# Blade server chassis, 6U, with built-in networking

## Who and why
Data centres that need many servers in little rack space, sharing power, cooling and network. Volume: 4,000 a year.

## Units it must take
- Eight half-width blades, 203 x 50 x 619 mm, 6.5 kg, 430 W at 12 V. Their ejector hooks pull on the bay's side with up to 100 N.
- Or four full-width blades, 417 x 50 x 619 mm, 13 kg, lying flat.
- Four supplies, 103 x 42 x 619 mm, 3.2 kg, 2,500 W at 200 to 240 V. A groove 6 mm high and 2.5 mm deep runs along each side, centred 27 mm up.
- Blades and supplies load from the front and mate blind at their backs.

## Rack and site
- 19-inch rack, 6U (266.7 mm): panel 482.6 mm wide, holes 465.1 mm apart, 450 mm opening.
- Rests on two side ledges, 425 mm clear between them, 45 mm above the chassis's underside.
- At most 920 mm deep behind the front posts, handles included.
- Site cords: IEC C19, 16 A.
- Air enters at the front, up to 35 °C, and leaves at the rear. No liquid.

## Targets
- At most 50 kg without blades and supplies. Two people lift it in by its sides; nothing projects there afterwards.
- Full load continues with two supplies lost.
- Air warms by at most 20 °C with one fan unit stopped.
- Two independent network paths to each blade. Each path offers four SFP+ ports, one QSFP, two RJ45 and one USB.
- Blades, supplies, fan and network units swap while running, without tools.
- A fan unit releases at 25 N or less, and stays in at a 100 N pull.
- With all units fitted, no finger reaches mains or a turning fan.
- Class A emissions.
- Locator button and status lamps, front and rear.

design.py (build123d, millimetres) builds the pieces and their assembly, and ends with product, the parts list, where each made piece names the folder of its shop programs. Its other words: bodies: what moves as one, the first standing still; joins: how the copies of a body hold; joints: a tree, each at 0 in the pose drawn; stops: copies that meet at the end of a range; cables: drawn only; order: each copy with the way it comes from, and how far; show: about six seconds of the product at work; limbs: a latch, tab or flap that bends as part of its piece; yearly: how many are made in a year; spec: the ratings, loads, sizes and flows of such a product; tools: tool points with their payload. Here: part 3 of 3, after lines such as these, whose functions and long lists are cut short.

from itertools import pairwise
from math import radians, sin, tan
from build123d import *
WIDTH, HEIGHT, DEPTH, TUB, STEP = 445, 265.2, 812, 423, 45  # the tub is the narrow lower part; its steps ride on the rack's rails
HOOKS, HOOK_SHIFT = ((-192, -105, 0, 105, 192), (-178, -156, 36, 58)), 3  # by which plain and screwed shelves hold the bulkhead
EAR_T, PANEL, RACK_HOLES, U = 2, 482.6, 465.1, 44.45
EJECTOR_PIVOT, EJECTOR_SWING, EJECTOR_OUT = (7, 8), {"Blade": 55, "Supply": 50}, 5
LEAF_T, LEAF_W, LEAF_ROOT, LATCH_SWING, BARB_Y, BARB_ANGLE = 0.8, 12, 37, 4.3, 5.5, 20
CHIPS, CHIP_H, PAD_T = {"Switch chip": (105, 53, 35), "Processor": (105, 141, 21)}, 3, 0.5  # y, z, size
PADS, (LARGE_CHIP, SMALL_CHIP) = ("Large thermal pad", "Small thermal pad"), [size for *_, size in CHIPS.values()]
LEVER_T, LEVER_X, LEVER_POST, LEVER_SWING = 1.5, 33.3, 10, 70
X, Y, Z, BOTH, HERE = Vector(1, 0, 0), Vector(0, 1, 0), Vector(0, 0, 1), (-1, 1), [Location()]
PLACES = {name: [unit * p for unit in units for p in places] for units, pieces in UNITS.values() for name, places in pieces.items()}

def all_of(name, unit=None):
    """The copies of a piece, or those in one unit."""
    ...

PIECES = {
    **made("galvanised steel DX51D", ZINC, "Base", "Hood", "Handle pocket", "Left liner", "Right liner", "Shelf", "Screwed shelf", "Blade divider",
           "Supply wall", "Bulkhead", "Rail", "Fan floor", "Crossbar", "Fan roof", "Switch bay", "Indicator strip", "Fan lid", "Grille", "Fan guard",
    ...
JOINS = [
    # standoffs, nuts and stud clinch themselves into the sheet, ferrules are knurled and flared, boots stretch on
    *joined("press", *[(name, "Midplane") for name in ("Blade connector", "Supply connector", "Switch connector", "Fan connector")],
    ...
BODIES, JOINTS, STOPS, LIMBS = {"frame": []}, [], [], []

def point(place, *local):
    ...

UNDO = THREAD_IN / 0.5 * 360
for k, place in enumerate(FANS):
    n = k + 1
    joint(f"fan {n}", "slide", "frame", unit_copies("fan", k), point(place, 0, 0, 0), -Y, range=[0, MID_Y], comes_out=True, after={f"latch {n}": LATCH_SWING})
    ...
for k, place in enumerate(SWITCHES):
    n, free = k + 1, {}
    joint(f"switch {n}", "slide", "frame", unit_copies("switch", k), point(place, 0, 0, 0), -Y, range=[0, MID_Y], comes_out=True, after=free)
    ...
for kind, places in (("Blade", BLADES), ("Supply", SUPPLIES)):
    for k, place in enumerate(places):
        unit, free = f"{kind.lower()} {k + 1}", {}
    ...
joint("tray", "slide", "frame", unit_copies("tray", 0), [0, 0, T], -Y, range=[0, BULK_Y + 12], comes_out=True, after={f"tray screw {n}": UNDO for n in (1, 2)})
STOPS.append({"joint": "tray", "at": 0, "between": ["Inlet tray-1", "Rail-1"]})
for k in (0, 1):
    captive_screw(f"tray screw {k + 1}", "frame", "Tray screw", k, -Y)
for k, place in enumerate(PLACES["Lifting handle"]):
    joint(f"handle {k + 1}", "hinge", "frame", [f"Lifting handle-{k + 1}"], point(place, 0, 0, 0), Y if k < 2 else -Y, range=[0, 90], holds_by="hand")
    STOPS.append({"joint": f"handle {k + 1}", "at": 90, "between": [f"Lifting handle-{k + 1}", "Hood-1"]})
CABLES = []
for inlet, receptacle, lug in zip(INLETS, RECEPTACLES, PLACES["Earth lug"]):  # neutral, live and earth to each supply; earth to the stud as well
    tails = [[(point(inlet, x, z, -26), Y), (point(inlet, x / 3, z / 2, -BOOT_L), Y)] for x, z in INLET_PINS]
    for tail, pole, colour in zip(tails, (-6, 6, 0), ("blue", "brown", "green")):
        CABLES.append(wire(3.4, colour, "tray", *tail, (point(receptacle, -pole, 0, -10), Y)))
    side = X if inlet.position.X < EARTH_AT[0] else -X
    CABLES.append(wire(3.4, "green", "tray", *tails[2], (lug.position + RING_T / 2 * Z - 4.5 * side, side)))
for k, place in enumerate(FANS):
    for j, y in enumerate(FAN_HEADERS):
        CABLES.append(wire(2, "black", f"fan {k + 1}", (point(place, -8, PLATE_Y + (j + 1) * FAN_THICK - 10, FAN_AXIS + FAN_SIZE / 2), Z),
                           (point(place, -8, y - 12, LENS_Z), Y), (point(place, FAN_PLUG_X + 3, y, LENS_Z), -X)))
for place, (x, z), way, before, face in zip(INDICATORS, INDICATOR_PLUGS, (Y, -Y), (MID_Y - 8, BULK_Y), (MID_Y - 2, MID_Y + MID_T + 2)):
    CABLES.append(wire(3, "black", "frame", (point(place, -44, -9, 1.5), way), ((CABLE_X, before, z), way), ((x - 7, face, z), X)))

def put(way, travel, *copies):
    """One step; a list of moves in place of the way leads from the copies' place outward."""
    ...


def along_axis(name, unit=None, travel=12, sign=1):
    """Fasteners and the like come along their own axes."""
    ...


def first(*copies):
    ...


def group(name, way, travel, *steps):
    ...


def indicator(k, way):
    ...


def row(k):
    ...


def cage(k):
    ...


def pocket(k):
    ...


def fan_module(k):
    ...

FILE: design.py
def switch_module(k):
    n = k + 1
    on_board = [all_of(name, k) for name in ("RJ45 jack", "USB socket", "SFP cage", "QSFP cage", "Switch plug", *CHIPS)]
    return group(
        f"switch {n}", -Y, 200, first(f"Switch tray-{n}"), along_axis("Switch standoff", k, sign=-1), along_axis("Lever standoff", k, sign=-1),
        put(Y, 8, f"Light pipe-{n}"),
        group(f"switch board {n}", [4 * Y, 40 * X], None, first(f"Switch board-{n}"), put(X, 20, *on_board),
              *[put(X, 25, all_of(name, k)) for name in (*PADS, "Heat sink", "Sink spring", "Push pin")]),
        along_axis("Switch board screw", k),
        group(f"cover {n}", X, 40, first(f"Switch cover-{n}"), along_axis("Pivot", k, sign=-1), put(-X, 8, f"Lower lever-{n}", f"Upper lever-{n}"),
              along_axis("Pivot screw", k)),
        along_axis("Cover screw", k), *[put(-Y, 20, pair) for pair in zip(all_of("Lever ferrule", k), all_of("Lever screw", k))])

def front_unit(kind, k):
    """It slides home, and its ejector is swung shut and screwed."""
    swing = {"at": point(PLACES[kind][k], *EJECTOR_PIVOT, 0), "axis": list(-Z), "angle": EJECTOR_SWING[kind]}
    return put(Y, 640, f"{kind}-{k + 1}") + [{**put(Y, 30, f"{kind} ejector-{k + 1}")[0], "turn": swing}] + along_axis(f"{kind} screw", k)

ORDER = sum([
    first("Base-1"), put(Z, 60, all_of("Supply wall")),
    group("front cage", Z, 270, first("Left liner-1"), along_axis("Liner standoff", sign=-1), indicator(1, -Y), *[row(k) for k in range(4)],
          put(X, 20, "Right liner-1"), along_axis("Shelf screw"),
          group("midplane", [HOOK_SHIFT * X, -40 * Y], None, first("Bulkhead-1"), along_axis("Midplane standoff", sign=-1), along_axis("Grommet"),
                group("board", -Y, 30, first("Midplane-1"), *[along_axis(f"{name} connector") for name in ("Blade", "Supply", "Switch", "Fan")],
                      along_axis("Guide pin"), along_axis("Guide pin nut")),
                along_axis("Midplane screw")),
          put(Y, 640, all_of("Blade divider")), put([12 * Z, 20 * X, 60 * Y], None, all_of("Divider screw"))),
    along_axis("Liner rivet"),
    group("rear cage", -Y, 190, first("Rail-1"), put(-Z, 50, "Air baffle-1"), cage(0), cage(1)), along_axis("Rail rivet"),
    group("hood", Z, 230, first("Hood-1"), *[pocket(k) for k in range(4)],
          group("strip", -Y, 60, first("Indicator strip-1"), along_axis("Strip standoff", sign=-1), indicator(0, Y)), along_axis("Strip rivet")),
    *[along_axis(f"{name} rivet") for name in ("Lip", "Bulkhead", "Top", "Roof")], put(Y, 30, "Left ear-1", "Right ear-1"), along_axis("Ear rivet"),
    group("tray", -Y, 220, first("Inlet tray-1"), along_axis("Earth stud", sign=-1), put(Z, 50, "Insulating film-1"),
          *[put(-Y, 30, f"Inlet-{k + 1}", f"Earth pin-{k + 1}", all_of("Mains pin")[2 * k:2 * k + 2]) for k in range(4)],
          along_axis("Mains receptacle"), along_axis("Inlet screw"), along_axis("Inlet boot", travel=25, sign=-1),
          *[put(Z, 12, ring) for name in ("washer", "lug", "nut") for ring in all_of(f"Earth {name}")],
          *[put(-Y, 12, pair) for pair in zip(all_of("Tray ferrule"), all_of("Tray screw"))]),
    *[fan_module(k) for k in range(8)], *[switch_module(k) for k in (0, 1)],
    *[front_unit("Supply", k) for k in range(4)], *[front_unit("Blade", k) for k in range(8)]], [])

ROTORS = [j["name"] for j in JOINTS if j["name"].startswith("rotor")]
SCREWS, LEVERS = [[f"{side} {thing} 2" for side in ("lower", "upper")] for thing in ("screw", "lever")]
product = {
    "name": "6U blade server chassis", "yearly": 4000, "pieces": PIECES, "bodies": BODIES, "joins": JOINS, "joints": JOINTS, "stops": STOPS,
    "limbs": LIMBS, "cables": CABLES, "order": ORDER,
    "show": [{"light": True, "move": dict.fromkeys(ROTORS, 720), "seconds": 1.2, "steady": True},
             {"move": {"latch 2": LATCH_SWING, **dict.fromkeys(SCREWS, UNDO)}, "seconds": 0.6},
             {"move": {"fan 2": 130, **dict.fromkeys(LEVERS, LEVER_SWING)}, "seconds": 1}, {"move": {"switch 2": 130}, "seconds": 1},
             {"move": {"fan 2": 0, "switch 2": 0}, "seconds": 1}, {"move": {"latch 2": 0, **dict.fromkeys(LEVERS, 0)}, "seconds": 0.6},
             {"move": dict.fromkeys(SCREWS, 0), "seconds": 0.6}],
    "spec": {"size": [PANEL, None, HEIGHT], "volts": 230, "watts": 5000,
             "mates": [["Left ear-1", "rack 19 6U"], ["Inlet-1", "C20"], ["SFP cage-1", "SFP cage"], ["QSFP cage-1", "QSFP cage"],
                       ["RJ45 jack-1", "RJ45 jack"], ["Fan plate-1", "fan 80 seat"]],
             "swap": {"pull": list(-Y), "grip": "Fan handle-1", "release": "latch 1", "tools": False},
             "air": {"in": list(Y), "watts": 4100, "rise": 18}},
}
